**Background**
Families furnishing a bedroom want a painted chest of four drawers for folded clothes, in a traditional turned style. It is sold flat-packed and built at home. Children pull on drawers and climb them, so stability matters as much as looks. It is a mid-priced piece: cost matters, but buyers expect it to look and feel solid.

**Goals**
- Each drawer holds 10 kg and measures at least 600 × 300 × 100 mm inside. It opens at least 220 mm, with 40 N or less when full.
- The top carries 25 kg at mid-width without jamming a drawer.
- A vacuum head passes underneath: at least 170 mm clear.
- No fastener shows from the front, sides or above with the drawers shut.
- The owner builds it with a screwdriver and no glue.

**Constraints**
- It fits a wall space 950 mm wide, stands out at most 520 mm from the wall, and is at most 1,100 mm high.
- No packed piece exceeds 950 × 500 mm.
- Two people carry it upstairs assembled, so it should weigh 40 kg or less.
- Sold under ASTM F2057. Our load case: unanchored, rear feet raised 11 mm, every drawer that can be open at once open, each empty or holding 10 kg, and 267 N on the front of an open drawer. It must not tip.
- Any drawer meant to stay shut moves 25 mm at most under a 133 N pull.
- A wall restraint is supplied.
- A foot takes a 200 N sideways kick 10 mm above the floor.
- Heated indoor rooms, daily use.
- 2,000 a year, in batches of a few hundred.
- The maker is a furniture shop working panels and turned wood, with some small metalwork. There is no money for moulds or press dies, and hand fitting must be kept out of the batches.

The designer's answer:

## What tips it, and what holds it down

The tipping case governs. With a top drawer out 225 mm, the middle of its front is 217 mm ahead of the front legs' axes. The floor pads reach 14 mm forward, and the 11 mm lean moves the load another 26 mm (941 × 11/397). The moment is 267 N × 0.230 m = 61 Nm. Against it stands the chest's weight, 48.5 kg × 9.81 × about 0.19 m = 90 Nm, an estimate still to be tested.

**1. Stop the drawers at 225 mm.** Full 350 mm extension would raise the moment to 267 × 0.355 = 95 Nm, and the chest would go over. At 250 mm, with 10 kg in the drawer, light board and the pivot further inside the pads, the estimate would be 78 against 82 Nm, too close for a chest that children climb. Stopping 25 mm sooner takes (267 + 98) × 0.025 = 9 Nm off the 78 and still gives the 220 mm opening. The price is that the rear 135 mm or so of each drawer stays inside the case, and that the slide may have to be a special one.

**2. Make the back the counterweight.** A 4 mm back would do for dust. The 22 mm MDF back weighs 8.8 kg, and the 18 mm of difference is worth 7.2 kg × 9.81 × 0.39 m = 28 Nm. Without it, 62 Nm would face 61 Nm, or 66 Nm with 10 kg in the drawer. The thick back also takes cams and dowels in its ends, so it braces the case. It is split into two sheets 367 mm high, because a single one 734 mm high would break the 500 mm packing limit.

**3. Let only one drawer open.** The alternative is more ballast. Three more drawers out, at about 4.6 kg each, cost 3 × 4.6 × 9.81 × 0.225 = 30 Nm of holding moment. Four loads of 10 kg, now about 41 mm ahead of the pads, add 16 Nm of tipping. Making that good takes about 4.5 kg more at the back just to balance, and about 11 kg to keep the 90 − 66 = 24 Nm in hand that one loaded drawer leaves, in a chest that is already too heavy. An interlock weighs under a kilogram.

## The case behind the turned posts

**4. Panels carry; posts dress the corners.** A frame of posts with infill panels would suit the style, but the slides need a flat face 350 mm long, and the owner would have to square up joints in round wood. So 15 mm MDF sides carry the drawers and the top. Each beech post has a rebate and is glued over a side's corner at the factory. Posts are 45 mm across the rings and 34 mm in the 29 coves. Both ends are bored alike, so one post fits all four corners.

**5. The heights.** Pad 2, leg 190, bottom 15, sides 736 and top 15 make 958 mm. The 736 mm holds four fronts of 180.5 mm, with 2 mm gaps and 6 mm at the middle. A beech rail stands behind the middle gap and ties the sides together.

**6. Stiffen the top's front.** The top drawer's front runs 2 mm under the top. With 250 N at mid-span, bare 15 mm MDF (3,000 MPa) sags 250 × 730³/(48 × 3,000 × 116,700) = 5.8 mm. A glued 36 × 18 mm beech batten makes the section about six times as stiff, which brings this to about 1 mm.

**7. Anchor the legs in the posts.** A 200 N kick 182 mm below the bottom board gives 36 Nm. A leg fixed to the MDF ear alone would bend a net section of 43 × 15 mm at 23 MPa, close to what MDF breaks at. Instead, an M8 stud runs 65 mm up into the post in epoxy, passes through the ear and enters an insert nut in the leg. With the leg's collar bearing about 18 mm from the axis, the stud sees 2 kN, and the epoxy 2,000/(π × 8 × 65) = 1.2 MPa.

## Drawers that run light

**8. Ball slides, not wooden runners.** A full drawer weighs about 14.6 kg. On wood, with friction of 0.3 to 0.4, it needs 43 to 57 N, over the 40 N limit. Bought slides of 350 × 45 mm are rated at 45 kg a pair moving and 90 kg static. They take 13.1 mm a side, which leaves a box 703.8 mm wide.

**9. The box.** Sides and back are 12 mm veneered MDF, and the floor is a 4 mm sheet in grooves. A beech stiffener under the floor halves its 680 mm span. Inside, the box is 680 × 344 × 117 mm. Cams join the front, so its face stays clean.

## Three bars and four wedges

**10. A stack that has room for one lift.** Three steel bars, 184.5 × 20 × 5 mm, stand on each other in a housing in the right side, with 16 mm free above. Each has a 10 mm pin near both ends, reaching into the slide gap. Each drawer carries a beech wedge strip.
- An opening drawer lifts the pin above it by 11.5 to 13.5 mm, and every higher bar too. The top drawer has no pin above it and lifts nothing. Those pins then stand in front of the higher drawers' wedges, 2 mm away.
- The open drawer's strip also lies over the pin below it. That bar cannot rise fully, so lower drawers stop after 13 to 21 mm.
- Gravity resets the bars, so there is no spring to break.

The worst pull is on a lower drawer, whose 28° ramp presses on its pin with 133/sin 28° = 283 N. That bends the pin at its bar with 283 × 6.7/98 = 19 MPa. Lifting all three bars, 0.48 kg, up the 28° ramp costs 4.7 × tan 28° = 2.5 N before friction.

## How each family is made

At 2,000 a year, routers and lathes working from files suit better than tooling.
- **Top, bottom:** MDF, routed on both faces and painted. Inside corners have a 10 mm radius for the cutter.
- **Sides, back sheets, fronts, drawer walls:** sawn, then routed and bored. Blind holes leave 2.5 mm or more of board.
- **Drawer floors:** plain sawn rectangles.
- **Posts, legs:** turned beech, painted. The posts are then rebated and bored. Coves have a 15 mm radius, and the leg's creases are rounded to 1.2 mm for the tool's nose.
- **Rail, batten, stiffeners:** one planed beech section, 36 × 18 mm, cut to length and bored on the router and in jigs.
- **Wedges:** routed from beech strip and oiled.
- **Knobs:** turned brass, lacquered.
- **Lock bars:** sawn from flat steel, drilled, reamed for the pins, tumbled and zinc-plated. No die is needed.
- **Bought:** slides, 34 cams with bolts, dowels, screws, pins, studs, insert nuts, edge band, felt pads and the wall restraint.

## Order of assembly

At the factory:
1. Glue posts to sides, studs into posts, the batten under the top, and the dowels into the sides, top and bottom. Drive the insert nuts into the legs.
2. Press the pins into the bars, lay the bars in the right side and screw the slide channels across them. The channels keep the bars in. Screw the other four channels to the left side.
3. Band the drawer walls; glue and screw on the wedges.

At home:
1. Screw in the cam bolts, join the rail and back sheets to one side, add the other side and turn the cams.
2. Screw on the bottom, wind on the legs and lock on the top.
3. Build each drawer: back, sides, floor, stiffener, front with its knobs, runners.
4. Strap the chest to the wall.
5. Push the drawers in one at a time, shutting each before the next. A ramp at the wedge's tail lifts the bars on the way in.

## Check against the brief

- **Drawer inside, 600 × 300 × 100 mm:** met, 680 × 344 × 117.
- **Opening, 220 mm:** met, 225.
- **10 kg a drawer:** within the slides' rating; the whole drawer is to be tested, also with 267 N on its open front.
- **40 N to open:** to be tested.
- **25 kg on top:** about 1 mm of sag in a 2 mm gap by calculation; long-term creep to be tested.
- **Clearance, 170 mm:** met, 192.
- **Hidden fasteners; screwdriver, no glue:** met by the chest itself. The wall restraint can be seen from above and from the sides, through the gap behind the chest, and its plugs need a drill in a masonry wall.
- **Wall space, 950 × 520 × 1,100 mm:** met. It is 846 mm wide over the legs' bulbs, 466 from the wall and 958 high. The bulbs stand out nearly 8 mm beyond the top, a choice of looks.
- **Packed pieces, 950 × 500 mm:** met; the largest is 831 × 450.
- **Mass, 40 kg:** missed, at 48.5 kg. I put stability first. With the drawers taken out, two people carry 48.5 − 4 × 4.6 = 30 kg; will the buyer accept that way of taking it upstairs?
- **Tipping:** 61 Nm against 90 Nm, or 66 Nm with 10 kg in the open drawer; to be tested. With light board and the pivot further inside the pads, the estimate narrows to 69 against 82 Nm, so board density needs checking on delivery. The ASTM F2057 tests themselves are still to be done.
- **Shut drawers, 25 mm at 133 N:** 21 mm at nominal sizes, 24.4 mm estimated at worst tolerances. That leaves 0.6 mm for the give of pins and slides under the pull, so the limit isn't shown to be kept. The give has to be worked out, and the wedges' ramp made steeper if it is more; travel and strength to be tested.
- **Wall restraint:** supplied.
- **Kick, 200 N:** to be tested, above all the insert nut's hold in the leg's end grain.
- **Heated rooms, daily use:** not shown yet; wear of slides, wedges and pins needs a test of repeated opening with a full drawer, and the 2 mm gaps a check in dry and damp air.
- **No hand fitting:** none is planned; a trial batch has to show that the drawers' gaps come out right without it.
- **Cost:** not costed.

The tightest fit is wedge to pin. The estimated height error of 2.1 mm uses all the spare ramp, so the bars' lengths, the housing's lower end and the hole positions in the bars, the right side and the right drawer walls need inspection in each batch.

design.py (build123d, millimetres) builds the pieces and their assembly, and ends with product, the parts list, where each made piece names the folder of its shop programs.

FILE: design.py
"""Flat-packed chest of four interlocking drawers, with ring-turned posts and turned legs."""
from build123d import *


# Case
WIDTH, DEPTH, HEIGHT = 831, 450, 958
BOARD = 15  # top and bottom; the same for sides and drawer fronts
OPENING_W = 730
EAR_R, EAR_BLEND, EDGE_R = 26.5, 10, 5
OVERHANG = 9  # straight edges of top and bottom beyond the post axes
RAIL_W = 36
RAIL_T, RAIL_SETBACK = 18, 16
RAIL_BOLT, RAIL_DOWEL = 6, -10  # from the rail's middle line
BATTEN_L, BATTEN_Y, BATTEN_X = 728, 48, (-300, 0, 300)  # keeps the loaded top off the top drawer
BACK_T, BACK_Y = 22, 379  # the back braces the case and is its counterweight against tipping
BACK_GAP = 1  # between its two sheets
BACK_BOLT, BACK_DOWEL, BACK_DOWEL_IN = 112, 144, 9  # from a sheet's middle line; the dowels' depth under its inner face
JOINT_Y, DOWEL_Y = (80, 317), (112, 285)  # cams above and screws below; dowels

# Posts and legs; the rear posts are like the front ones
POST_D, POST_END_D, RING_R = 45, 42, 2
COVES, COVE_PITCH, COVE_D, COVE_R = 29, 25.5, 34, 15
LEG_H, FOOT_R, FOOT_CHAMFER, CREASE_R = 190, 15.5, 0.8, 1.2
LEG_RUNS = [  # from the foot up, crease to crease: the angle at which a run of tangent arcs starts, and their ends (radius, height)
    (1, [(21.5, 34), (25.5, 53), (22.5, 65)]),  # taper and small bulb
    (50, [(22.5, 70), (22.5, 91), (22.5, 96)]),  # bead, cove, bead
    (40, [(22.5, 160)]),  # large bulb
    (42, [(22.5, 165), (22, 188)]),  # bead and cove
]
PAD_D, PAD_T = 28, 2

# Drawers
FRONT_W, FRONT_H, FRONT_R = 724, 180.5, 1
GAP, MIDDLE_GAP = 2, 6
KNOB_D, KNOB_CHAMFER, KNOB_SPAN = 20, 0.8, 418
KNOB_L, KNOB_RIM, KNOB_FOOT_D = 22, 4, 11
KNOB_THREAD, KNOB_CORE, KNOB_HOLE = 4, 3.3, 4.5  # M4
KNOB_TAP_DEPTH, KNOB_CORE_DEPTH = 12, 14.5
WALL, FLOOR_T, INSIDE_D, INSIDE_H = 12, 4, 344, 117  # the box
GROOVE_DEPTH, GROOVE_PLAY, SHEET_IN = 5, 0.7, 4.5  # for its floor
BAND_T, BAND_R = 1, 0.5  # edge band on the top of its walls
BOX_UP, FLOOR_UP = 18, 21  # the box over the front's lower edge, the floor over the box's
SIDE_TAIL = 6  # the sides run past the back
DADO_PLAY, BACK_DROP = 0.3, 1.5  # the back is housed in the sides, under their bands
CORNER_UP = (40, 114)  # cams at the box's front corners

# Ball slide, 350 x 45, for a gap of 12.7 to 13.5, with holes on the 32 mm grid
SLIDE_L, SLIDE_H, SLIDE_GAP, STROKE = 350, 45, 13.1, 225  # a longer stroke brings the chest too near to tipping
SLIDE_SHEET, RUNNER_H = 1.5, 28
SLIDE_Y, SLIDE_UP = 17, 90
CHANNEL_HOLES, RUNNER_HOLES = (35, 99, 227, 323), (35, 163, 291)

# Interlock: an open drawer's wedge lifts the bars above it, whose pins then stand in the way of
# the higher wedges, and holds the bars below it down on the lower ones
LOCK_Y, LOCK_ROOM = 80, 16  # the stack has room for one lift
BAR_L, BAR_W, BAR_T = 184.5, 20, 5  # bright flat steel
PIN_D, PIN_L, PIN_HOLE = 10, 16, 9.98  # ISO 2338 pin, pressed in
PIN_GAP, PIN_UNDER, PIN_AHEAD = 13, 3.5, 2  # between the pins of two bars; from them to a shut drawer's wedge
HOUSING_W, HOUSING_T, HOUSING_RELIEF = 20.8, 5.6, 8
WEDGE_L, WEDGE_H, WEDGE_T = 280, 22, 11
WEDGE_NOSE, WEDGE_RAMP, WEDGE_UP = 7, 28, 23
WEDGE_HOLES = (35, 115, 225)  # uneven, so that it fits one way up only

# Fittings and their holes
CAM_D, CAM_DEPTH, CAM_AXIS, CAM_EDGE = 15, 9.5, 6, 34  # 15 mm cam, 34 from the edge
BOLT_HOLE, BOLT_PILOT, BOLT_THREAD, BOLT_IN = 7, 4, 5, 11  # its bolt
DOWEL_D, DOWEL_L, DOWEL_IN, DOWEL_DEPTH = 8, 30, 11, 21  # 8 x 30 dowel
STUD_D, STUD_L, STUD_OUT = 8, 100, 35  # M8 stud: the post, not the ear, bears a kick at the leg
STUD_BORE, STUD_DEPTH, STUD_HOLE = 8.2, 66, 10  # it is set in epoxy, and cuts no thread that would split the post
NUT_D, NUT_L, NUT_SUNK, NUT_PILOT, NUT_DEPTH = 14, 25, 1, 11, 29  # M8 screw-in insert nut
PILOT, CLEAR, SINK = 2.5, 4, 7.2  # for 3.5 mm screws
EURO_D, EURO_L, EURO_PILOT, EURO_CLEAR = 6.3, 10.5, 5, 6.5  # Euro screw for both members of the slides
FACE_DEPTH, WALL_PILOT, EDGE_PILOT, BOTTOM_PILOT = 12, 9.5, 25, 28  # depths of blind holes

# Tip restraint
BRACKET_W, BRACKET_H, BRACKET_FOOT, BRACKET_T = 44, 30, 18, 2.5
BRACKET_DROP, BRACKET_BAR, BRACKET_X = 10, 5, (-12, 12)  # its foot under the screws; the bar that the strap goes round; the screws
RESTRAINT_DOWN, RESTRAINT_PILOT = 40, 18  # from the back's edge; depth of the pilots
RESTRAINT_SCREW, RESTRAINT_CLEAR, PLUG_D, PLUG_L = 4, 4.5, 6, 50
STRAP_DROP, STRAP_W, STRAP_T = 51, 7.6, 1.8

# Worked out
POST_X, SIDE_D = WIDTH / 2 - EAR_R, DEPTH - 2 * EAR_R
BASE_Z, TOP_Z = PAD_T + LEG_H + BOARD, HEIGHT - BOARD
SIDE_H = TOP_Z - BASE_Z
SIDE_X = OPENING_W / 2 + BOARD / 2
REBATE = POST_X - OPENING_W / 2 - BOARD  # from the post's axis to the side's outer face
BACK_H, BACK_LEVELS = SIDE_H / 2 - BACK_GAP, (SIDE_H / 4, 3 * SIDE_H / 4)
BOX_W, BOX_D, BOX_H = OPENING_W - 2 * SLIDE_GAP, INSIDE_D + WALL + SIDE_TAIL, FLOOR_UP + FLOOR_T + INSIDE_H
INSIDE_W, WALL_H = BOX_W - 2 * WALL, BOX_H - BAND_T
FLOOR_W, FLOOR_D = INSIDE_W + 2 * SHEET_IN, INSIDE_D + 2 * SHEET_IN
FLOOR_GROOVE, FLOOR_GROOVE_UP = FLOOR_T + GROOVE_PLAY, FLOOR_UP + (FLOOR_T + GROOVE_PLAY) / 2
DADO_W, DADO_Y, HOUSED_W = WALL + DADO_PLAY, INSIDE_D + WALL / 2, INSIDE_W + 2 * GROOVE_DEPTH
FLOOR_SLOT_L = FLOOR_W + FLOOR_GROOVE + 1
STIFFENER_UP = FLOOR_UP - RAIL_T / 2
FRONT_BOLTS = [(s * (BOX_W / 2 - CAM_AXIS), v) for s in (-1, 1) for v in CORNER_UP] + [(0, FLOOR_UP - RAIL_T + CAM_AXIS)]
BOX_LEVELS = [GAP + k * (FRONT_H + GAP) + (k > 1) * (MIDDLE_GAP - GAP) + BOX_UP for k in range(4)]  # over the bottom
WEDGE_Y, PIN_PITCH = LOCK_Y + PIN_D / 2 + PIN_AHEAD, BAR_L - PIN_GAP - PIN_D
STACK_UP = sum(BOX_LEVELS) / 4 + WEDGE_UP - PIN_UNDER + PIN_GAP / 2 - 1.5 * BAR_L
HOUSING_L = 3 * BAR_L + LOCK_ROOM
RAIL_Y = RAIL_SETBACK + RAIL_T  # its cam face
# Where the rail and the back sheets meet a side: y, and height over the bottom
SIDE_BOLTS = [(RAIL_Y - CAM_AXIS, SIDE_H / 2 + RAIL_BOLT)] + [(BACK_Y + CAM_AXIS, v + s * BACK_BOLT) for v in BACK_LEVELS for s in (-1, 1)]
SIDE_DOWELS = [(RAIL_Y - RAIL_T / 2, SIDE_H / 2 + RAIL_DOWEL)] + [(BACK_Y + BACK_DOWEL_IN, v + s * BACK_DOWEL) for v in BACK_LEVELS for s in (-1, 1)]

X, Y, Z = Vector(1, 0, 0), Vector(0, 1, 0), Vector(0, 0, 1)
UNDER = (Align.CENTER, Align.CENTER, Align.MAX)
OVER = (Align.CENTER, Align.CENTER, Align.MIN)


def at(point, axis=Z, across=None):
    """A place whose z points along the axis."""
    return Location(Plane(point, x_dir=across, z_dir=axis))


def bore(points, d, depth=None, axis=Z):
    """Holes into a face that looks along the axis."""
    with Locations(*[at(point, axis) for point in points]):
        Hole(d / 2, depth)


def countersink(points, axis=Z, d=CLEAR, head=SINK):
    with Locations(*[at(point, axis) for point in points]):
        CounterSinkHole(d / 2, head / 2, counter_sink_angle=90)


def groove(centre, length, width, angle=0, face=Plane.XY):
    with BuildSketch(face) as slot:
        with Locations(centre):
            SlotOverall(length, width, rotation=angle)
    extrude(slot.sketch, -GROOVE_DEPTH, mode=Mode.SUBTRACT)


# Boards lie with their bored face at z = 0.
def eared_board():
    with BuildPart() as board:
        with BuildSketch() as plan:
            Rectangle(2 * (POST_X + OVERHANG), SIDE_D + 2 * OVERHANG)
            with GridLocations(2 * POST_X, SIDE_D, 2, 2):
                Circle(EAR_R)
            necks = [v for v in plan.vertices() if abs(v.X) < POST_X - OVERHANG or abs(v.Y) < SIDE_D / 2 - OVERHANG]
            fillet(necks, EAR_BLEND)
        extrude(amount=-BOARD)
        fillet(board.faces().filter_by(Axis.Z).edges(), EDGE_R)
        bore([(s * SIDE_X, y - SIDE_D / 2) for s in (-1, 1) for y in DOWEL_Y], DOWEL_D, FACE_DEPTH)
    return board.part


def make_top():
    with BuildPart() as top:
        add(eared_board())
        bore([(s * (OPENING_W / 2 + CAM_AXIS), y - SIDE_D / 2) for s in (-1, 1) for y in JOINT_Y], BOLT_PILOT, FACE_DEPTH)
        bore([(x, BATTEN_Y - SIDE_D / 2) for x in BATTEN_X], PILOT, FACE_DEPTH)
    return top.part


def make_top_batten():
    with BuildPart() as batten:
        Box(BATTEN_L, RAIL_W, RAIL_T, align=UNDER)
        countersink([(x, 0) for x in BATTEN_X])
    return batten.part


def make_bottom():
    with BuildPart() as bottom:
        add(eared_board())
        with GridLocations(2 * POST_X, SIDE_D, 2, 2):
            Hole(STUD_HOLE / 2)
        countersink([(s * SIDE_X, y - SIDE_D / 2, -BOARD) for s in (-1, 1) for y in JOINT_Y], -Z)
    return bottom.part


def side(hand):
    """x runs from the front edge to the rear, times the hand."""
    with BuildPart() as panel:
        with Locations((hand * SIDE_D / 2, SIDE_H / 2)):
            Box(SIDE_D, SIDE_H, BOARD, align=UNDER)
        bore([(hand * y, SIDE_H - CAM_EDGE) for y in JOINT_Y], CAM_D, CAM_DEPTH)
        bore([(hand * y, v) for y, v in SIDE_BOLTS], BOLT_PILOT, FACE_DEPTH)
        bore([(hand * y, v) for y, v in SIDE_DOWELS], DOWEL_D, FACE_DEPTH)
        bore([(hand * (SLIDE_Y + y), v + SLIDE_UP) for v in BOX_LEVELS for y in CHANNEL_HOLES], EURO_PILOT, FACE_DEPTH)
        bore([(hand * y, SIDE_H, -CAM_AXIS) for y in JOINT_Y], BOLT_HOLE, CAM_EDGE, Y)
        bore([(hand * y, SIDE_H, -BOARD / 2) for y in DOWEL_Y], DOWEL_D, DOWEL_DEPTH, Y)
        bore([(hand * y, 0, -BOARD / 2) for y in DOWEL_Y], DOWEL_D, DOWEL_DEPTH, -Y)
        bore([(hand * y, 0, -BOARD / 2) for y in JOINT_Y], PILOT, BOTTOM_PILOT, -Y)
    return panel.part


def make_left_side():
    return side(1)


def make_right_side():
    with BuildPart() as panel:
        add(side(-1))
        with BuildSketch():  # housing: the lock bars rest on its lower end, and the slides cross it and keep them in
            with Locations((-LOCK_Y, STACK_UP + HOUSING_L / 2)):
                Rectangle(HOUSING_W, HOUSING_L)
                with GridLocations(HOUSING_W, HOUSING_L, 2, 2):
                    Circle(HOUSING_RELIEF / 2)
        extrude(amount=-HOUSING_T, mode=Mode.SUBTRACT)
    return panel.part


def post_profile():
    """Half the post's section: x is the radius, y the height from its middle."""
    with BuildSketch() as profile:
        Rectangle(POST_D / 2, SIDE_H - COVE_PITCH, align=(Align.MIN, Align.CENTER))
        Rectangle(POST_END_D / 2, SIDE_H, align=(Align.MIN, Align.CENTER))
        with Locations((COVE_D / 2 + COVE_R, 0)), GridLocations(0, COVE_PITCH, 1, COVES):
            Circle(COVE_R, mode=Mode.SUBTRACT)
        fillet(profile.vertices().group_by(Axis.X)[-1], RING_R)
    return profile.sketch


def make_post():
    with BuildPart() as post:
        with BuildSketch(Plane.XZ):
            add(post_profile())
        revolve(axis=Axis.Z)
        with Locations((REBATE, 0)):  # rebate for the side's corner
            Box(POST_D, POST_D, SIDE_H, align=(Align.MIN, Align.MIN, Align.CENTER), mode=Mode.SUBTRACT)
        for s in (-1, 1):  # a stud's bore at each end, so that one post fits all four corners
            bore([(0, 0, s * SIDE_H / 2)], STUD_BORE, STUD_DEPTH, s * Z)
    return post.part


def leg_profile():
    with BuildSketch() as profile:
        with BuildLine():
            start, creases = (FOOT_R, 0), []
            for angle, ends in LEG_RUNS:
                creases.append(Vector(start))
                heading = Y.rotate(Axis.Z, -angle)
                for end in ends:
                    start, heading = end, TangentArc(start, end, tangent=heading) % 1
            Polyline(start, (start[0], LEG_H), (0, LEG_H), (0, 0), (FOOT_R, 0))
        make_face()
        fillet([profile.vertices().sort_by_distance(crease)[0] for crease in creases[1:]], CREASE_R)
        chamfer(profile.vertices().sort_by_distance(creases[0])[0], FOOT_CHAMFER)
    return profile.sketch


def make_leg():
    with BuildPart() as leg:
        with BuildSketch(Plane.XZ):
            add(leg_profile())
        revolve(axis=Axis.Z)
        bore([(0, 0, LEG_H)], NUT_PILOT, NUT_DEPTH)
    return leg.part


def make_rail():
    with BuildPart() as rail:
        Box(OPENING_W, RAIL_W, RAIL_T, align=UNDER)
        for s in (-1, 1):
            bore([(s * (OPENING_W / 2 - CAM_EDGE), RAIL_BOLT)], CAM_D, CAM_DEPTH)
            bore([(s * OPENING_W / 2, RAIL_BOLT, -CAM_AXIS)], BOLT_HOLE, CAM_EDGE, s * X)
            bore([(s * OPENING_W / 2, RAIL_DOWEL, -RAIL_T / 2)], DOWEL_D, DOWEL_DEPTH, s * X)
    return rail.part


def make_back_sheet():
    """Alike at both long edges, so that it fits above or below, either way up."""
    with BuildPart() as sheet:
        Box(OPENING_W, BACK_H, BACK_T, align=UNDER)
        with GridLocations(OPENING_W - 2 * CAM_EDGE, 2 * BACK_BOLT, 2, 2):
            Hole(CAM_D / 2, CAM_DEPTH)
        for s in (-1, 1):
            bore([(s * OPENING_W / 2, v, -CAM_AXIS) for v in (-BACK_BOLT, BACK_BOLT)], BOLT_HOLE, CAM_EDGE, s * X)
            bore([(s * OPENING_W / 2, v, -BACK_DOWEL_IN) for v in (-BACK_DOWEL, BACK_DOWEL)], DOWEL_D, DOWEL_DEPTH, s * X)
            bore([(x, s * (BACK_H / 2 - RESTRAINT_DOWN), -BACK_T) for x in BRACKET_X], PILOT, RESTRAINT_PILOT, -Z)
    return sheet.part


def make_drawer_front():
    """y runs up from the lower edge of the box."""
    middle = FRONT_H / 2 - BOX_UP
    with BuildPart() as front:
        with Locations((0, middle)):
            Box(FRONT_W, FRONT_H, BOARD, align=UNDER)
        fillet(front.faces().sort_by(Axis.Z)[0].edges(), FRONT_R)
        groove((0, FLOOR_GROOVE_UP), FLOOR_SLOT_L, FLOOR_GROOVE)
        bore(FRONT_BOLTS, BOLT_PILOT, FACE_DEPTH)
        bore([(s * KNOB_SPAN / 2, middle) for s in (-1, 1)], KNOB_HOLE)
    return front.part


def drawer_side(hand):
    """Outer face up; x runs from the front end to the rear, times the hand."""
    with BuildPart() as panel:
        with Locations((hand * BOX_D / 2, WALL_H / 2)):
            Box(BOX_D, WALL_H, WALL, align=UNDER)
        inner_face = Plane((0, 0, -WALL), x_dir=-X, z_dir=-Z)
        groove((-hand * BOX_D / 2, FLOOR_GROOVE_UP), BOX_D + 2 * FLOOR_GROOVE, FLOOR_GROOVE, face=inner_face)
        groove((-hand * DADO_Y, BOX_H / 2), BOX_H + 2 * DADO_W, DADO_W, 90, inner_face)
        bore([(hand * CAM_EDGE, v) for v in CORNER_UP], CAM_D, CAM_DEPTH)
        bore([(0, v, -CAM_AXIS) for v in CORNER_UP], BOLT_HOLE, CAM_EDGE, -hand * X)
        bore([(hand * (SLIDE_Y - BOARD + y), SLIDE_UP) for y in RUNNER_HOLES], EURO_PILOT, WALL_PILOT)
        countersink([(hand * DADO_Y, BOX_H / 2)])
    return panel.part


def make_left_drawer_side():
    return drawer_side(-1)


def make_right_drawer_side():
    with BuildPart() as panel:
        add(drawer_side(1))
        bore([(WEDGE_Y - BOARD + x, WEDGE_UP + WEDGE_H / 2) for x in WEDGE_HOLES], PILOT, WALL_PILOT)
    return panel.part


def make_drawer_back():
    with BuildPart() as back:
        with Locations((0, (WALL_H - BACK_DROP) / 2)):
            Box(HOUSED_W, WALL_H - BACK_DROP, WALL, align=UNDER)
        groove((0, FLOOR_GROOVE_UP), HOUSED_W + 2 * FLOOR_GROOVE, FLOOR_GROOVE)
        countersink([(0, STIFFENER_UP, -WALL)], -Z)
        for s in (-1, 1):
            bore([(s * HOUSED_W / 2, BOX_H / 2, -WALL / 2)], PILOT, EDGE_PILOT, s * X)
    return back.part


def make_drawer_bottom():
    with BuildPart() as sheet:
        Box(FLOOR_W, FLOOR_D, FLOOR_T, align=UNDER)
    return sheet.part


def make_stiffener():
    with BuildPart() as batten:
        with Locations((INSIDE_D / 2, 0)):
            Box(INSIDE_D, RAIL_W, RAIL_T, align=UNDER)
        bore([(CAM_EDGE, 0)], CAM_D, CAM_DEPTH)
        bore([(0, 0, -CAM_AXIS)], BOLT_HOLE, CAM_EDGE, -X)
        bore([(INSIDE_D, 0, -RAIL_T / 2)], PILOT, EDGE_PILOT, X)
    return batten.part


def knob_profile():
    with BuildSketch() as profile:
        Polygon((0, 0), (KNOB_FOOT_D / 2, 0), (KNOB_D / 2, KNOB_L - KNOB_RIM), (KNOB_D / 2, KNOB_L), (0, KNOB_L), align=None)
        chamfer(profile.vertices().group_by(Axis.Y)[-1].sort_by(Axis.X)[-1], KNOB_CHAMFER)
    return profile.sketch


def make_knob():
    with BuildPart() as knob:
        with BuildSketch(Plane.XZ):
            add(knob_profile())
        revolve(axis=Axis.Z)
        bore([(0, 0)], KNOB_CORE, KNOB_CORE_DEPTH, -Z)
        bore([(0, 0)], KNOB_THREAD, KNOB_TAP_DEPTH, -Z)
    return knob.part


def make_wedge():
    """The nose ramp lifts a lock bar as the drawer opens; the tail ramp lets the drawer be put in."""
    with BuildPart() as wedge:
        with BuildSketch():
            Polygon((0, 0), (WEDGE_L, 0), (WEDGE_L, WEDGE_NOSE), (WEDGE_L - WEDGE_RAMP, WEDGE_H),
                    (WEDGE_RAMP, WEDGE_H), (0, WEDGE_NOSE), align=None)
        extrude(amount=-WEDGE_T)
        countersink([(x, WEDGE_H / 2) for x in WEDGE_HOLES])
    return wedge.part


def make_lock_bar():
    with BuildPart() as bar:
        Box(BAR_L, BAR_W, BAR_T, align=UNDER)
        with GridLocations(PIN_PITCH, 0, 2, 1):
            Hole(PIN_HOLE / 2)
    return bar.part


# Bought parts
# Their threads, and the drives of the screws and insert nuts, are left off
def turned(*outline):
    """A round part from its outline of (radius, z)."""
    with BuildPart() as part:
        with BuildSketch(Plane.XZ):
            Polygon((0, outline[0][1]), *outline, (0, outline[-1][1]), align=None)
        revolve(axis=Axis.Z)
    return part.part


def make_wood_screw(length, d=3.5):
    return turned((0.15, -length), (d / 2, 1.2 * d - length), (d / 2, -d / 2), (d, 0))


def make_euro_screw():
    r = EURO_D / 2
    return turned((EURO_PILOT / 2 - 0.2, -EURO_L), (r, 1 - EURO_L), (r, 0), (4, 0), (4, 1.3), (3, 2))


def make_knob_screw():
    return turned((1.55, -25), (2, -24.5), (2, 0), (4, 0), (4, 1.4), (2.45, 3.1))


def make_edge_band(length):
    with BuildPart() as band:
        Box(length, WALL, BAND_T, align=OVER)
        fillet(band.edges().filter_by(Axis.X).group_by(Axis.Z)[-1], BAND_R)
    return band.part

def make_dowel():
    r = DOWEL_D / 2 - 0.05  # the fluted dowel is drawn plain, with room for glue
    return turned((r - 1, -DOWEL_IN), (r, 1 - DOWEL_IN), (r, DOWEL_L - DOWEL_IN - 1), (r - 1, DOWEL_L - DOWEL_IN))


def make_cam_bolt():
    r, neck, head = BOLT_THREAD / 2, CAM_EDGE - 9, CAM_EDGE - 2.7
    return turned((r - 1, -BOLT_IN), (r, 1 - BOLT_IN), (r, 0), (3.3, 0), (3.3, neck), (1.7, neck), (1.7, head), (3.2, head), (3.2, head + 3))

def make_cam():
    """Drawn locked on a bolt that comes from +x; half a turn back, its mouth lets the bolt's neck out."""
    slot = 3.8
    with BuildPart() as cam:
        Cylinder(CAM_D / 2 - 0.1, CAM_DEPTH, align=UNDER)
        with Locations((-0.75, 0, -2)):
            Cylinder(4.75, CAM_DEPTH, align=UNDER, mode=Mode.SUBTRACT)
        with Locations((0, slot / 2, -CAM_AXIS)):
            Box(CAM_D, CAM_D, slot, align=(Align.CENTER, Align.MAX, Align.CENTER), mode=Mode.SUBTRACT)
        with Locations((-CAM_D / 2, 0, slot / 2 - CAM_AXIS)):
            Box(CAM_D, slot, CAM_DEPTH, align=UNDER, mode=Mode.SUBTRACT)
        for angle in (0, 90):
            Box(7, 1.2, 1.5, rotation=(0, 0, angle), align=UNDER, mode=Mode.SUBTRACT)
    return cam.part


def make_insert_nut():
    with BuildPart() as nut:
        Cylinder(NUT_D / 2, NUT_L, align=UNDER)
        Hole(STUD_D / 2)
    return nut.part


def make_lock_pin():
    r = PIN_D / 2
    return turned((r - 1, 0), (r, 1), (r, PIN_L - 1), (r - 1, PIN_L))


def make_slide_channel():
    # The cabinet member with its rear buffer; ball cages drawn solid, stop latch and detent left off
    with BuildPart() as channel:
        Box(SLIDE_L + 3, SLIDE_H, 10, align=(Align.MIN, Align.CENTER, Align.MIN))
        with Locations((0, 0, SLIDE_SHEET)):
            Box(SLIDE_L, RUNNER_H + 0.2, 10, align=(Align.MIN, Align.CENTER, Align.MIN), mode=Mode.SUBTRACT)
        bore([(x, 0) for x in CHANNEL_HOLES], EURO_CLEAR)
    return channel.part


def make_slide_runner():
    with BuildPart() as runner:
        with Locations((0, 0, SLIDE_GAP)):
            Box(SLIDE_L, RUNNER_H, 9, align=(Align.MIN, Align.CENTER, Align.MAX))
        with Locations((0, 0, SLIDE_GAP - SLIDE_SHEET)):
            Box(SLIDE_L, RUNNER_H - 2 * SLIDE_SHEET, 9, align=(Align.MIN, Align.CENTER, Align.MAX), mode=Mode.SUBTRACT)
        bore([(x, 0) for x in RUNNER_HOLES], EURO_CLEAR)
    return runner.part


def make_bracket():
    with BuildPart() as bracket:
        with Locations((0, 0, -BRACKET_DROP)):
            Box(BRACKET_W, BRACKET_T, BRACKET_H, align=(Align.CENTER, Align.MIN, Align.MIN))
            Box(BRACKET_W, BRACKET_FOOT, BRACKET_T, align=(Align.CENTER, Align.MIN, Align.MIN))
        with Locations((0, BRACKET_FOOT - BRACKET_BAR, -BRACKET_DROP)):
            Box(STRAP_W + 1, 2 * STRAP_T, BRACKET_T, align=(Align.CENTER, Align.MAX, Align.MIN), mode=Mode.SUBTRACT)
        countersink([(x, BRACKET_T, 0) for x in BRACKET_X], Y, RESTRAINT_CLEAR, 2 * RESTRAINT_SCREW)
    return bracket.part


def make_wall_plug():
    with BuildPart() as plug:
        Cylinder(PLUG_D / 2, PLUG_L, align=UNDER)
        Hole(0.35 * RESTRAINT_SCREW)
    return plug.part


def make_strap():
    """A closed loop round the bars of both brackets, with its locking head."""
    inside = (BRACKET_BAR + 0.4, STRAP_DROP + BRACKET_T)
    with BuildPart() as strap:
        with BuildSketch(Plane.YZ):
            RectangleRounded(inside[0] + 2 * STRAP_T, inside[1] + 2 * STRAP_T, STRAP_T)
            with Locations((inside[0] / 2 + 2 * STRAP_T, 0)):
                Rectangle(3 * STRAP_T, STRAP_W)
            Rectangle(*inside, mode=Mode.SUBTRACT)
        extrude(amount=STRAP_W / 2, both=True)
    return strap.part


if __name__ == "__main__":
    HANDS = (-1, 1)  # left, right
    corners = [(s * POST_X, y) for s in HANDS for y in (0, SIDE_D)]
    boxes = [Pos(0, BOARD, BASE_Z + v) for v in BOX_LEVELS]  # behind each front, at the lower edge of its box
    slides = [at((s * OPENING_W / 2, SLIDE_Y, BASE_Z + v + SLIDE_UP), -s * X, Y) for v in BOX_LEVELS for s in HANDS]
    rail = at((0, RAIL_Y, BASE_Z + SIDE_H / 2), Y, -X)
    backs = [at((0, BACK_Y, BASE_Z + v), -Y, X) for v in BACK_LEVELS]
    bars = [at((OPENING_W / 2 + (HOUSING_T - BAR_T) / 2, LOCK_Y, BASE_Z + STACK_UP + (k + 0.5) * BAR_L), -X, Z) for k in range(3)]
    side_cams = [at((s * (OPENING_W / 2 - CAM_EDGE), y, BASE_Z + v), Y if y < RAIL_Y else -Y, s * X) * Pos(0, 0, CAM_AXIS) for s in HANDS for y, v in SIDE_BOLTS]
    top_cams = [at((s * OPENING_W / 2, y, TOP_Z - CAM_EDGE), -s * X, Z) for s in HANDS for y in JOINT_Y]
    box_cams = [at((s * BOX_W / 2, CAM_EDGE, v), s * X, -Y) for s in HANDS for v in CORNER_UP]
    box_cams.append(at((0, CAM_EDGE, FLOOR_UP - RAIL_T), -Z, -Y))
    drawer_cams = [box * place for box in boxes for place in box_cams]
    bolt_of_cam = at((CAM_EDGE, 0, -CAM_AXIS), -X)
    restraint = Pos(0, BACK_Y + BACK_T, BASE_Z + BACK_LEVELS[1] + BACK_H / 2 - RESTRAINT_DOWN)
    wall = restraint * Pos(0, 2 * BRACKET_FOOT - BRACKET_BAR, -STRAP_DROP) * Rot(0, 0, 180)

    post, leg, sheet = make_post(), make_leg(), make_back_sheet()
    front, left_wall, right_wall = make_drawer_front(), make_left_drawer_side(), make_right_drawer_side()
    drawer_back, floor, stiffener = make_drawer_back(), make_drawer_bottom(), make_stiffener()
    side_band, back_band = make_edge_band(BOX_D), make_edge_band(HOUSED_W)
    knob, wedge, bar, pin = make_knob(), make_wedge(), make_lock_bar(), make_lock_pin()
    cam, bolt, dowel = make_cam(), make_cam_bolt(), make_dowel()
    nut, stud, pad = make_insert_nut(), turned((STUD_D / 2, -STUD_L), (STUD_D / 2, 0)), turned((PAD_D / 2, 0), (PAD_D / 2, PAD_T))
    channel, runner, euro, knob_screw = make_slide_channel(), make_slide_runner(), make_euro_screw(), make_knob_screw()
    bracket, plug = make_bracket(), make_wall_plug()
    wood = {length: make_wood_screw(length) for length in (20, 30, 40)}
    restraint_screw, wall_screw = make_wood_screw(20, RESTRAINT_SCREW), make_wood_screw(PLUG_L, RESTRAINT_SCREW)

    assembly = Compound(children=[
        Pos(0, SIDE_D / 2, BASE_Z) * make_bottom(),  # Bottom-1
        at((0, SIDE_D / 2, TOP_Z), -Z, -X) * make_top(),  # Top-1
        at((0, BATTEN_Y, TOP_Z - RAIL_T), -Z, X) * make_top_batten(),  # Top batten-1
        *[at((x, BATTEN_Y, TOP_Z - RAIL_T), -Z) * wood[30] for x in BATTEN_X],  # Batten screw
        at((-OPENING_W / 2, 0, BASE_Z), X, Y) * make_left_side(),  # Left side-1
        at((OPENING_W / 2, 0, BASE_Z), -X, -Y) * make_right_side(),  # Right side-1
        *[at((x, y, BASE_Z + SIDE_H / 2), Z if (x < 0) == (y == 0) else -Z, (-x, 0, 0)) * post for x, y in corners],  # Post
        *[Pos(x, y, PAD_T) * leg for x, y in corners],  # Leg
        *[at((x, y, BASE_Z - STUD_OUT), -Z) * stud for x, y in corners],  # Leg stud
        *[Pos(x, y, PAD_T + LEG_H - NUT_SUNK) * nut for x, y in corners],  # Insert nut
        *[Pos(x, y) * pad for x, y in corners],  # Floor pad
        rail * make_rail(),  # Rail-1
        *[place * sheet for place in backs],  # Back sheet
        *[place * bracket for place in (restraint, wall)],  # Restraint bracket
        restraint * Pos(0, BRACKET_FOOT - BRACKET_BAR / 2, (BRACKET_T - STRAP_DROP) / 2 - BRACKET_DROP) * make_strap(),  # Restraint strap-1
        *[restraint * at((x, BRACKET_T, 0), Y) * restraint_screw for x in BRACKET_X],  # Restraint screw
        *[wall * at((x, BRACKET_T, 0), Y) * wall_screw for x in BRACKET_X],  # Wall screw
        *[wall * at((x, 0, 0), Y) * plug for x in BRACKET_X],  # Wall plug
        *[place * cam for place in side_cams + top_cams + drawer_cams],  # Cam
        *[place * bolt_of_cam * bolt for place in side_cams + top_cams + drawer_cams],  # Cam bolt
        *[at((s * OPENING_W / 2, y, BASE_Z + v), -s * X) * dowel for s in HANDS for y, v in SIDE_DOWELS],  # Dowel
        *[at((s * SIDE_X, y, z), way) * dowel for z, way in ((BASE_Z, Z), (TOP_Z, -Z)) for s in HANDS for y in DOWEL_Y],  # Dowel
        *[at((s * SIDE_X, y, BASE_Z - BOARD), -Z) * wood[40] for s in HANDS for y in JOINT_Y],  # Bottom screw
        *[place * channel for place in slides],  # Slide channel
        *[place * Pos(x, 0, SLIDE_SHEET) * euro for place in slides for x in CHANNEL_HOLES],  # Channel screw
        *[place * bar for place in bars],  # Lock bar
        *[place * Pos(s * PIN_PITCH / 2, 0, -BAR_T) * pin for place in bars for s in (-1, 1)],  # Lock pin
        *[box * at((0, 0, 0), Y, -X) * front for box in boxes],  # Drawer front
        *[box * at((-BOX_W / 2, 0, 0), -X, -Y) * left_wall for box in boxes],  # Left drawer side
        *[box * at((BOX_W / 2, 0, 0), X, Y) * right_wall for box in boxes],  # Right drawer side
        *[box * at((0, INSIDE_D, 0), -Y, X) * drawer_back for box in boxes],  # Drawer back
        *[box * at((s * (BOX_W - WALL) / 2, BOX_D / 2, WALL_H), Z, Y) * side_band for box in boxes for s in HANDS],  # Side band
        *[box * Pos(0, DADO_Y, WALL_H - BACK_DROP) * back_band for box in boxes],  # Back band
        *[box * Pos(0, INSIDE_D / 2, FLOOR_UP + FLOOR_T) * floor for box in boxes],  # Drawer bottom
        *[box * at((0, 0, FLOOR_UP - RAIL_T), -Z, Y) * stiffener for box in boxes],  # Stiffener
        *[box * at((s * BOX_W / 2, DADO_Y, BOX_H / 2), s * X) * wood[30] for box in boxes for s in HANDS],  # Corner screw
        *[box * at((0, INSIDE_D + WALL, STIFFENER_UP), Y) * wood[30] for box in boxes],  # Stiffener screw
        *[box * at((s * KNOB_SPAN / 2, -BOARD, FRONT_H / 2 - BOX_UP), -Y) * knob for box in boxes for s in HANDS],  # Knob
        *[box * at((s * KNOB_SPAN / 2, 0, FRONT_H / 2 - BOX_UP), Y) * knob_screw for box in boxes for s in HANDS],  # Knob screw
        *[place * runner for place in slides],  # Slide runner
        *[place * at((x, 0, SLIDE_GAP - SLIDE_SHEET), -Z) * euro for place in slides for x in RUNNER_HOLES],  # Runner screw
        *[box * at((BOX_W / 2 + WEDGE_T, WEDGE_Y - BOARD, WEDGE_UP), X, Y) * wedge for box in boxes],  # Wedge
        *[box * at((BOX_W / 2 + WEDGE_T, WEDGE_Y - BOARD + y, WEDGE_UP + WEDGE_H / 2), X) * wood[20] for box in boxes for y in WEDGE_HOLES],  # Wedge screw
    ])

    def copies(piece, count, batch=0, after=0):
        """The names of a batch of copies of a piece."""
        return [f"{piece}-{after + batch * count + n + 1}" for n in range(count)]

    def put(names, way, travel):
        return {"put": names, "from": list(way), "travel": travel}

    def lock(cams, after):
        """Each cam drops over its bolt's head and takes half a turn."""
        return [{**put([f"Cam-{after + n + 1}"], Plane(place).z_dir, 12), "turn": {"at": list(place.position), "axis": list(Plane(place).z_dir), "angle": 180}}
                for n, place in enumerate(cams)]

    def side_steps(name, k):
        inward = -HANDS[k] * X
        return [{"put": [name]},
                put([f"Post-{2 * k + 1}"], -Y, 30), put([f"Post-{2 * k + 2}"], Y, 30), put(copies("Leg stud", 2, k), -Z, 70),
                *[put([f"@bar {n}"], inward, 20) for n in (1, 2, 3) if k],
                put([f"Slide channel-{n + k}" for n in (1, 3, 5, 7)], inward, 20),
                put([c for n in (0, 2, 4, 6) for c in copies("Channel screw", 4, n + k)], inward, 25),
                put(copies("Cam bolt", 5, k) + copies("Dowel", 5, k), inward, 20)]

    SIDE_JOINTS, CASE_CAMS = len(side_cams), len(side_cams + top_cams)

    def drawer_steps(k):
        n, screws, bands = k + 1, copies("Corner screw", 2, k), copies("Side band", 2, k)
        return [{"group": f"front {n}", "steps": [
                    {"put": [f"Drawer front-{n}"]}, put(copies("Cam bolt", 5, k, CASE_CAMS), Y, 15),
                    put(copies("Knob screw", 2, k), Y, 30), put(copies("Knob", 2, k), -Y, 15)]},
                {"group": f"left wall {n}", "steps": [{"put": [f"Left drawer side-{n}"]}, put(bands[:1], Z, 5)]},
                {"group": f"right wall {n}", "steps": [  # leaves the factory with its wedge on
                    {"put": [f"Right drawer side-{n}"]}, put(bands[1:], Z, 5), put([f"Wedge-{n}"], X, 15), put(copies("Wedge screw", 3, k), X, 25)]},
                {"put": [f"Drawer back-{n}"]}, put([f"Back band-{n}"], Z, 5),
                put([f"@left wall {n}"], -X, 20), put(screws[:1], -X, 35),
                put([f"@right wall {n}"], X, 20), put(screws[1:], X, 35),
                put([f"Drawer bottom-{n}"], -Y, BOX_D),
                put([f"Stiffener-{n}"], -Z, 25), put([f"Stiffener screw-{n}"], Y, 35),
                put([f"@front {n}"], -Y, 40), *lock(drawer_cams[5 * k:5 * n], CASE_CAMS + 5 * k),
                put([f"Slide runner-{2 * k + 1}"], -X, 15), put(copies("Runner screw", 3, 2 * k), -X, 20),
                put([f"Slide runner-{2 * n}"], X, 15), put(copies("Runner screw", 3, 2 * k + 1), X, 20)]

    def made(name, material, finish):
        return {name: {"folder": name.lower().replace(" ", "_"), "material": material, "finish": finish}}

    def thread(d, pitch, start, end, male=True):
        return {"male": male, "d": d, "pitch": pitch, "from": [0, 0, start], "to": [0, 0, end]}

    HARDWOOD = "beech"
    WHITE = "white paint"
    VENEER = "maple"
    SLIDE = "ball-bearing drawer slide 350 x 45, 225 travel, 45 kg moving and 90 kg static, with stop latch and detent"
    BAND = {"bought": "lacquered maple edge band 12 x 1", "material": "maple", "finish": VENEER}
    EURO = {"bought": "Euro screw 6.3 x 10.5, pan head", "material": "cold-heading steel C10C", "finish": "zinc steel",
            "threads": [thread(EURO_D, -2.3, 0, -EURO_L)]}
    DOWEL_HOSTS = 5 * ["Left side-1"] + 5 * ["Right side-1"] + 4 * ["Bottom-1"] + 4 * ["Top-1"]
    BARS = {f"bar {n}": [f"Lock bar-{n}", *copies("Lock pin", 2, n - 1)] for n in (1, 2, 3)}
    PER_DRAWER = {"Drawer front": 1, "Left drawer side": 1, "Right drawer side": 1, "Drawer back": 1, "Drawer bottom": 1,
                  "Side band": 2, "Back band": 1, "Stiffener": 1, "Corner screw": 2, "Stiffener screw": 1, "Knob": 2, "Knob screw": 2,
                  "Slide runner": 2, "Runner screw": 6, "Wedge": 1, "Wedge screw": 3}

    product = {
        "name": "Four-drawer chest with turned posts",
        "yearly": 2000,
        "pieces": {
            **made("Top", "MDF", WHITE), **made("Top batten", HARDWOOD, WHITE), **made("Bottom", "MDF", WHITE),
            **made("Left side", "MDF", WHITE), **made("Right side", "MDF", WHITE), **made("Back sheet", "MDF", WHITE),
            **made("Post", HARDWOOD, WHITE), **made("Leg", HARDWOOD, WHITE), **made("Rail", HARDWOOD, WHITE),
            **made("Drawer front", "MDF", WHITE), **made("Drawer back", "MDF", VENEER), **made("Drawer bottom", "MDF", VENEER),
            **made("Left drawer side", "MDF", VENEER), **made("Right drawer side", "MDF", VENEER),
            **made("Stiffener", HARDWOOD, HARDWOOD), **made("Wedge", HARDWOOD, HARDWOOD), **made("Knob", "brass C360", "brass"),
            **made("Lock bar", "mild steel S235", "zinc steel"), "Lock pin": {"bought": "ISO2338 10x16"},
            "Side band": BAND, "Back band": BAND, "Channel screw": EURO, "Runner screw": EURO,
            "Slide channel": {"bought": SLIDE, "material": "steel DC01", "finish": "zinc steel", "grams": 260},
            "Slide runner": {"bought": SLIDE, "material": "steel DC01", "finish": "zinc steel", "grams": 170},
            "Cam": {"bought": "furniture cam 15 x 9.5", "material": "zinc", "finish": "zinc"},
            "Cam bolt": {"bought": "furniture cam bolt 34 x 5", "material": "cold-heading steel C10C", "finish": "zinc steel",
                         "threads": [thread(BOLT_THREAD, -2, 0, -BOLT_IN)]},
            "Dowel": {"bought": "fluted beech dowel 8 x 30", "material": "beech", "finish": "beech"},
            "Insert nut": {"bought": "screw-in insert nut M8 x 14 x 25", "material": "zinc", "finish": "zinc",
                           "threads": [thread(STUD_D, 1.25, 0, -NUT_L, male=False), thread(NUT_D, -3, 0, -NUT_L)]},
            "Leg stud": {"bought": "ROD M8x100"},
            "Floor pad": {"bought": "self-adhesive felt pad 28 x 2", "material": "felt", "finish": "white felt"},
            "Restraint bracket": {"bought": "anti-tip angle bracket 44 x 30 x 18 x 2.5", "material": "mild steel S235", "finish": "zinc steel"},
            "Wall plug": {"bought": "nylon wall plug 6 x 50", "material": "PA6", "finish": "grey plastic"},
            "Restraint strap": {"bought": "anti-tip locking strap 7.6 x 1.8", "material": "PA6", "finish": "white plastic", "flexible": True},
            "Bottom screw": {"bought": "WOOD 3.5x40"}, "Batten screw": {"bought": "WOOD 3.5x30"}, "Corner screw": {"bought": "WOOD 3.5x30"},
            "Stiffener screw": {"bought": "WOOD 3.5x30"}, "Wedge screw": {"bought": "WOOD 3.5x20"},
            "Restraint screw": {"bought": "WOOD 4x20"}, "Wall screw": {"bought": "WOOD 4x50"}, "Knob screw": {"bought": "ISO7045 M4x25"},
        },
        "bodies": {
            "case": ["Bottom-1"],
            **{f"drawer {k + 1}": [c for piece, count in PER_DRAWER.items() for c in copies(piece, count, k)]
               + copies("Cam", 5, k, CASE_CAMS) + copies("Cam bolt", 5, k, CASE_CAMS) for k in range(4)},
            **BARS,
        },
        "joins": [
            *[[f"Post-{n}", "Left side-1" if n < 3 else "Right side-1", "glue"] for n in range(1, 5)],
            *[[f"Leg stud-{n}", f"Post-{n}", "glue"] for n in range(1, 5)],
            ["Top batten-1", "Top-1", "glue"],
            *[[band, f"{hand} drawer side-{k + 1}", "glue"] for k in range(4) for band, hand in zip(copies("Side band", 2, k), ("Left", "Right"))],
            *[[f"Back band-{n}", f"Drawer back-{n}", "glue"] for n in range(1, 5)],
            *[[f"Wedge-{n}", f"Right drawer side-{n}", "glue"] for n in range(1, 5)],
            *[[name, f"Lock bar-{k + 1}", "press"] for k in range(3) for name in copies("Lock pin", 2, k)],
            *[[f"Floor pad-{n}", f"Leg-{n}", "glue"] for n in range(1, 5)],
            *[[f"Dowel-{n + 1}", host, "glue"] for n, host in enumerate(DOWEL_HOSTS)],  # each is dry in its other piece
            *[["Restraint strap-1", f"Restraint bracket-{n}", "tie"] for n in (1, 2)],  # threaded through both and locked in its own head
        ],
        "joints": [
            # A latch in each slide ends the stroke; with the latches pressed, the drawer comes right out
            *[{"name": f"drawer {n}", "type": "slide", "on": "case", "moves": f"drawer {n}", "at": list(slides[2 * n - 1].position),
               "axis": [0, -1, 0], "range": [0, STROKE]} for n in (1, 2, 3, 4)],
            # Each bar stands on the one below and rises with it
            *[{"name": f"bar {n}", "type": "slide", "on": f"bar {n - 1}" if n > 1 else "case", "moves": f"bar {n}", "at": list(bars[n - 1].position),
               "axis": [0, 0, 1], "range": [0, LOCK_ROOM]} for n in (1, 2, 3)],
        ],
        "stops": [*[{"joint": f"drawer {n}", "at": 0, "between": [f"Slide runner-{2 * n}", f"Slide channel-{2 * n}"]} for n in (1, 2, 3, 4)],
                  *[{"joint": f"bar {n}", "at": 0, "between": [f"Lock bar-{n}", f"Lock bar-{n - 1}" if n > 1 else "Right side-1"]} for n in (1, 2, 3)],
                  *[{"joint": f"bar {n}", "at": LOCK_ROOM, "between": ["Lock bar-3", "Right side-1"]} for n in (1, 2, 3)]],
        # Each drawer's range holds with the others shut: one that stands open stops the rest within 21 mm
        "followers": [{"joint": f"bar {n}", "between": [f"Lock pin-{2 * n - 1}", f"Wedge-{n}"], "toward": -1} for n in (1, 2, 3)],

        "order": [
            *[{"group": f"bar {k + 1}", "steps": [{"put": [f"Lock bar-{k + 1}"]}, put(copies("Lock pin", 2, k), -X, 10)]} for k in range(3)],
            {"group": "right side", "steps": side_steps("Right side-1", 1)},
            {"group": "bottom", "steps": [{"put": ["Bottom-1"]}, put(copies("Dowel", 4, after=SIDE_JOINTS), Z, 15)]},
            {"group": "top", "steps": [{"put": ["Top-1"]}, put(["Top batten-1"], -Z, 10), put(copies("Batten screw", 3), -Z, 35),
                                       put(copies("Cam bolt", 4, after=SIDE_JOINTS) + copies("Dowel", 4, 1, SIDE_JOINTS), -Z, 15)]},
            *[{"group": f"leg {n}", "steps": [{"put": [f"Leg-{n}"]}, put([f"Insert nut-{n}"], Z, 30), put([f"Floor pad-{n}"], -Z, 5)]} for n in range(1, 5)],
            {"group": "wall anchor", "steps": [{"put": copies("Wall plug", 2)}, put(["Restraint bracket-2"], -Y, 10), put(copies("Wall screw", 2), -Y, 55)]},
            *[{"group": f"drawer {k + 1}", "steps": drawer_steps(k)} for k in range(4)],
            *side_steps("Left side-1", 0),
            put(["Rail-1", *copies("Back sheet", 2)], X, 40), put(["@right side"], X, 40), *lock(side_cams, 0),
            put(["@bottom"], -Z, 40), put(copies("Bottom screw", 4), -Z, 45),
            *[put([f"@leg {n}"], -Z, 25) for n in range(1, 5)],  # wound on by hand
            put(["@top"], Z, 40), *lock(top_cams, SIDE_JOINTS),
            put(["Restraint bracket-1"], Y, 30), put(copies("Restraint screw", 2), Y, 30),
            put(["@wall anchor"], Y, 30), {"put": ["Restraint strap-1"], "in_place": "threaded"},
            *[{**put([f"@drawer {n}"], -Y, 400), "aside": {c: [0, 0, LOCK_ROOM - 2] for m in range(n, 4) for c in BARS[f"bar {m}"]}} for n in (4, 3, 2, 1)],
        ],
        "show": [{"move": {"drawer 3": STROKE}, "seconds": 1.5}, {"move": {"drawer 3": 0}, "seconds": 1.5},
                 {"move": {"drawer 1": STROKE}, "seconds": 1.5}, {"move": {"drawer 1": 0}, "seconds": 1.5}],
        "carries": [{"on": ["Top-1"], "newtons": 250}, {"on": copies("Drawer bottom", 4), "newtons": 400}],

        "spec": {"size": [WIDTH, DEPTH, HEIGHT], "grams": 48500,  # size across the top; the legs' bulbs and the restraint's wall screws stand out beyond it
                 "loads": [{"on": "Knob-8", "newtons": 133, "way": [0, -1, 0]}, {"on": "Drawer front-4", "newtons": 267, "way": [0, 0, -1]},
                           {"on": "Leg-3", "newtons": 200, "way": [-1, 0, 0], "at": [POST_X + FOOT_R, 0, 10]},
                           {"on": "Lock pin-2", "newtons": 133, "way": [0, -1, 0],
                            "at": [(BOX_W + WEDGE_T) / 2, LOCK_Y + PIN_D / 2, bars[0].position.Z + PIN_PITCH / 2]}]},
    }
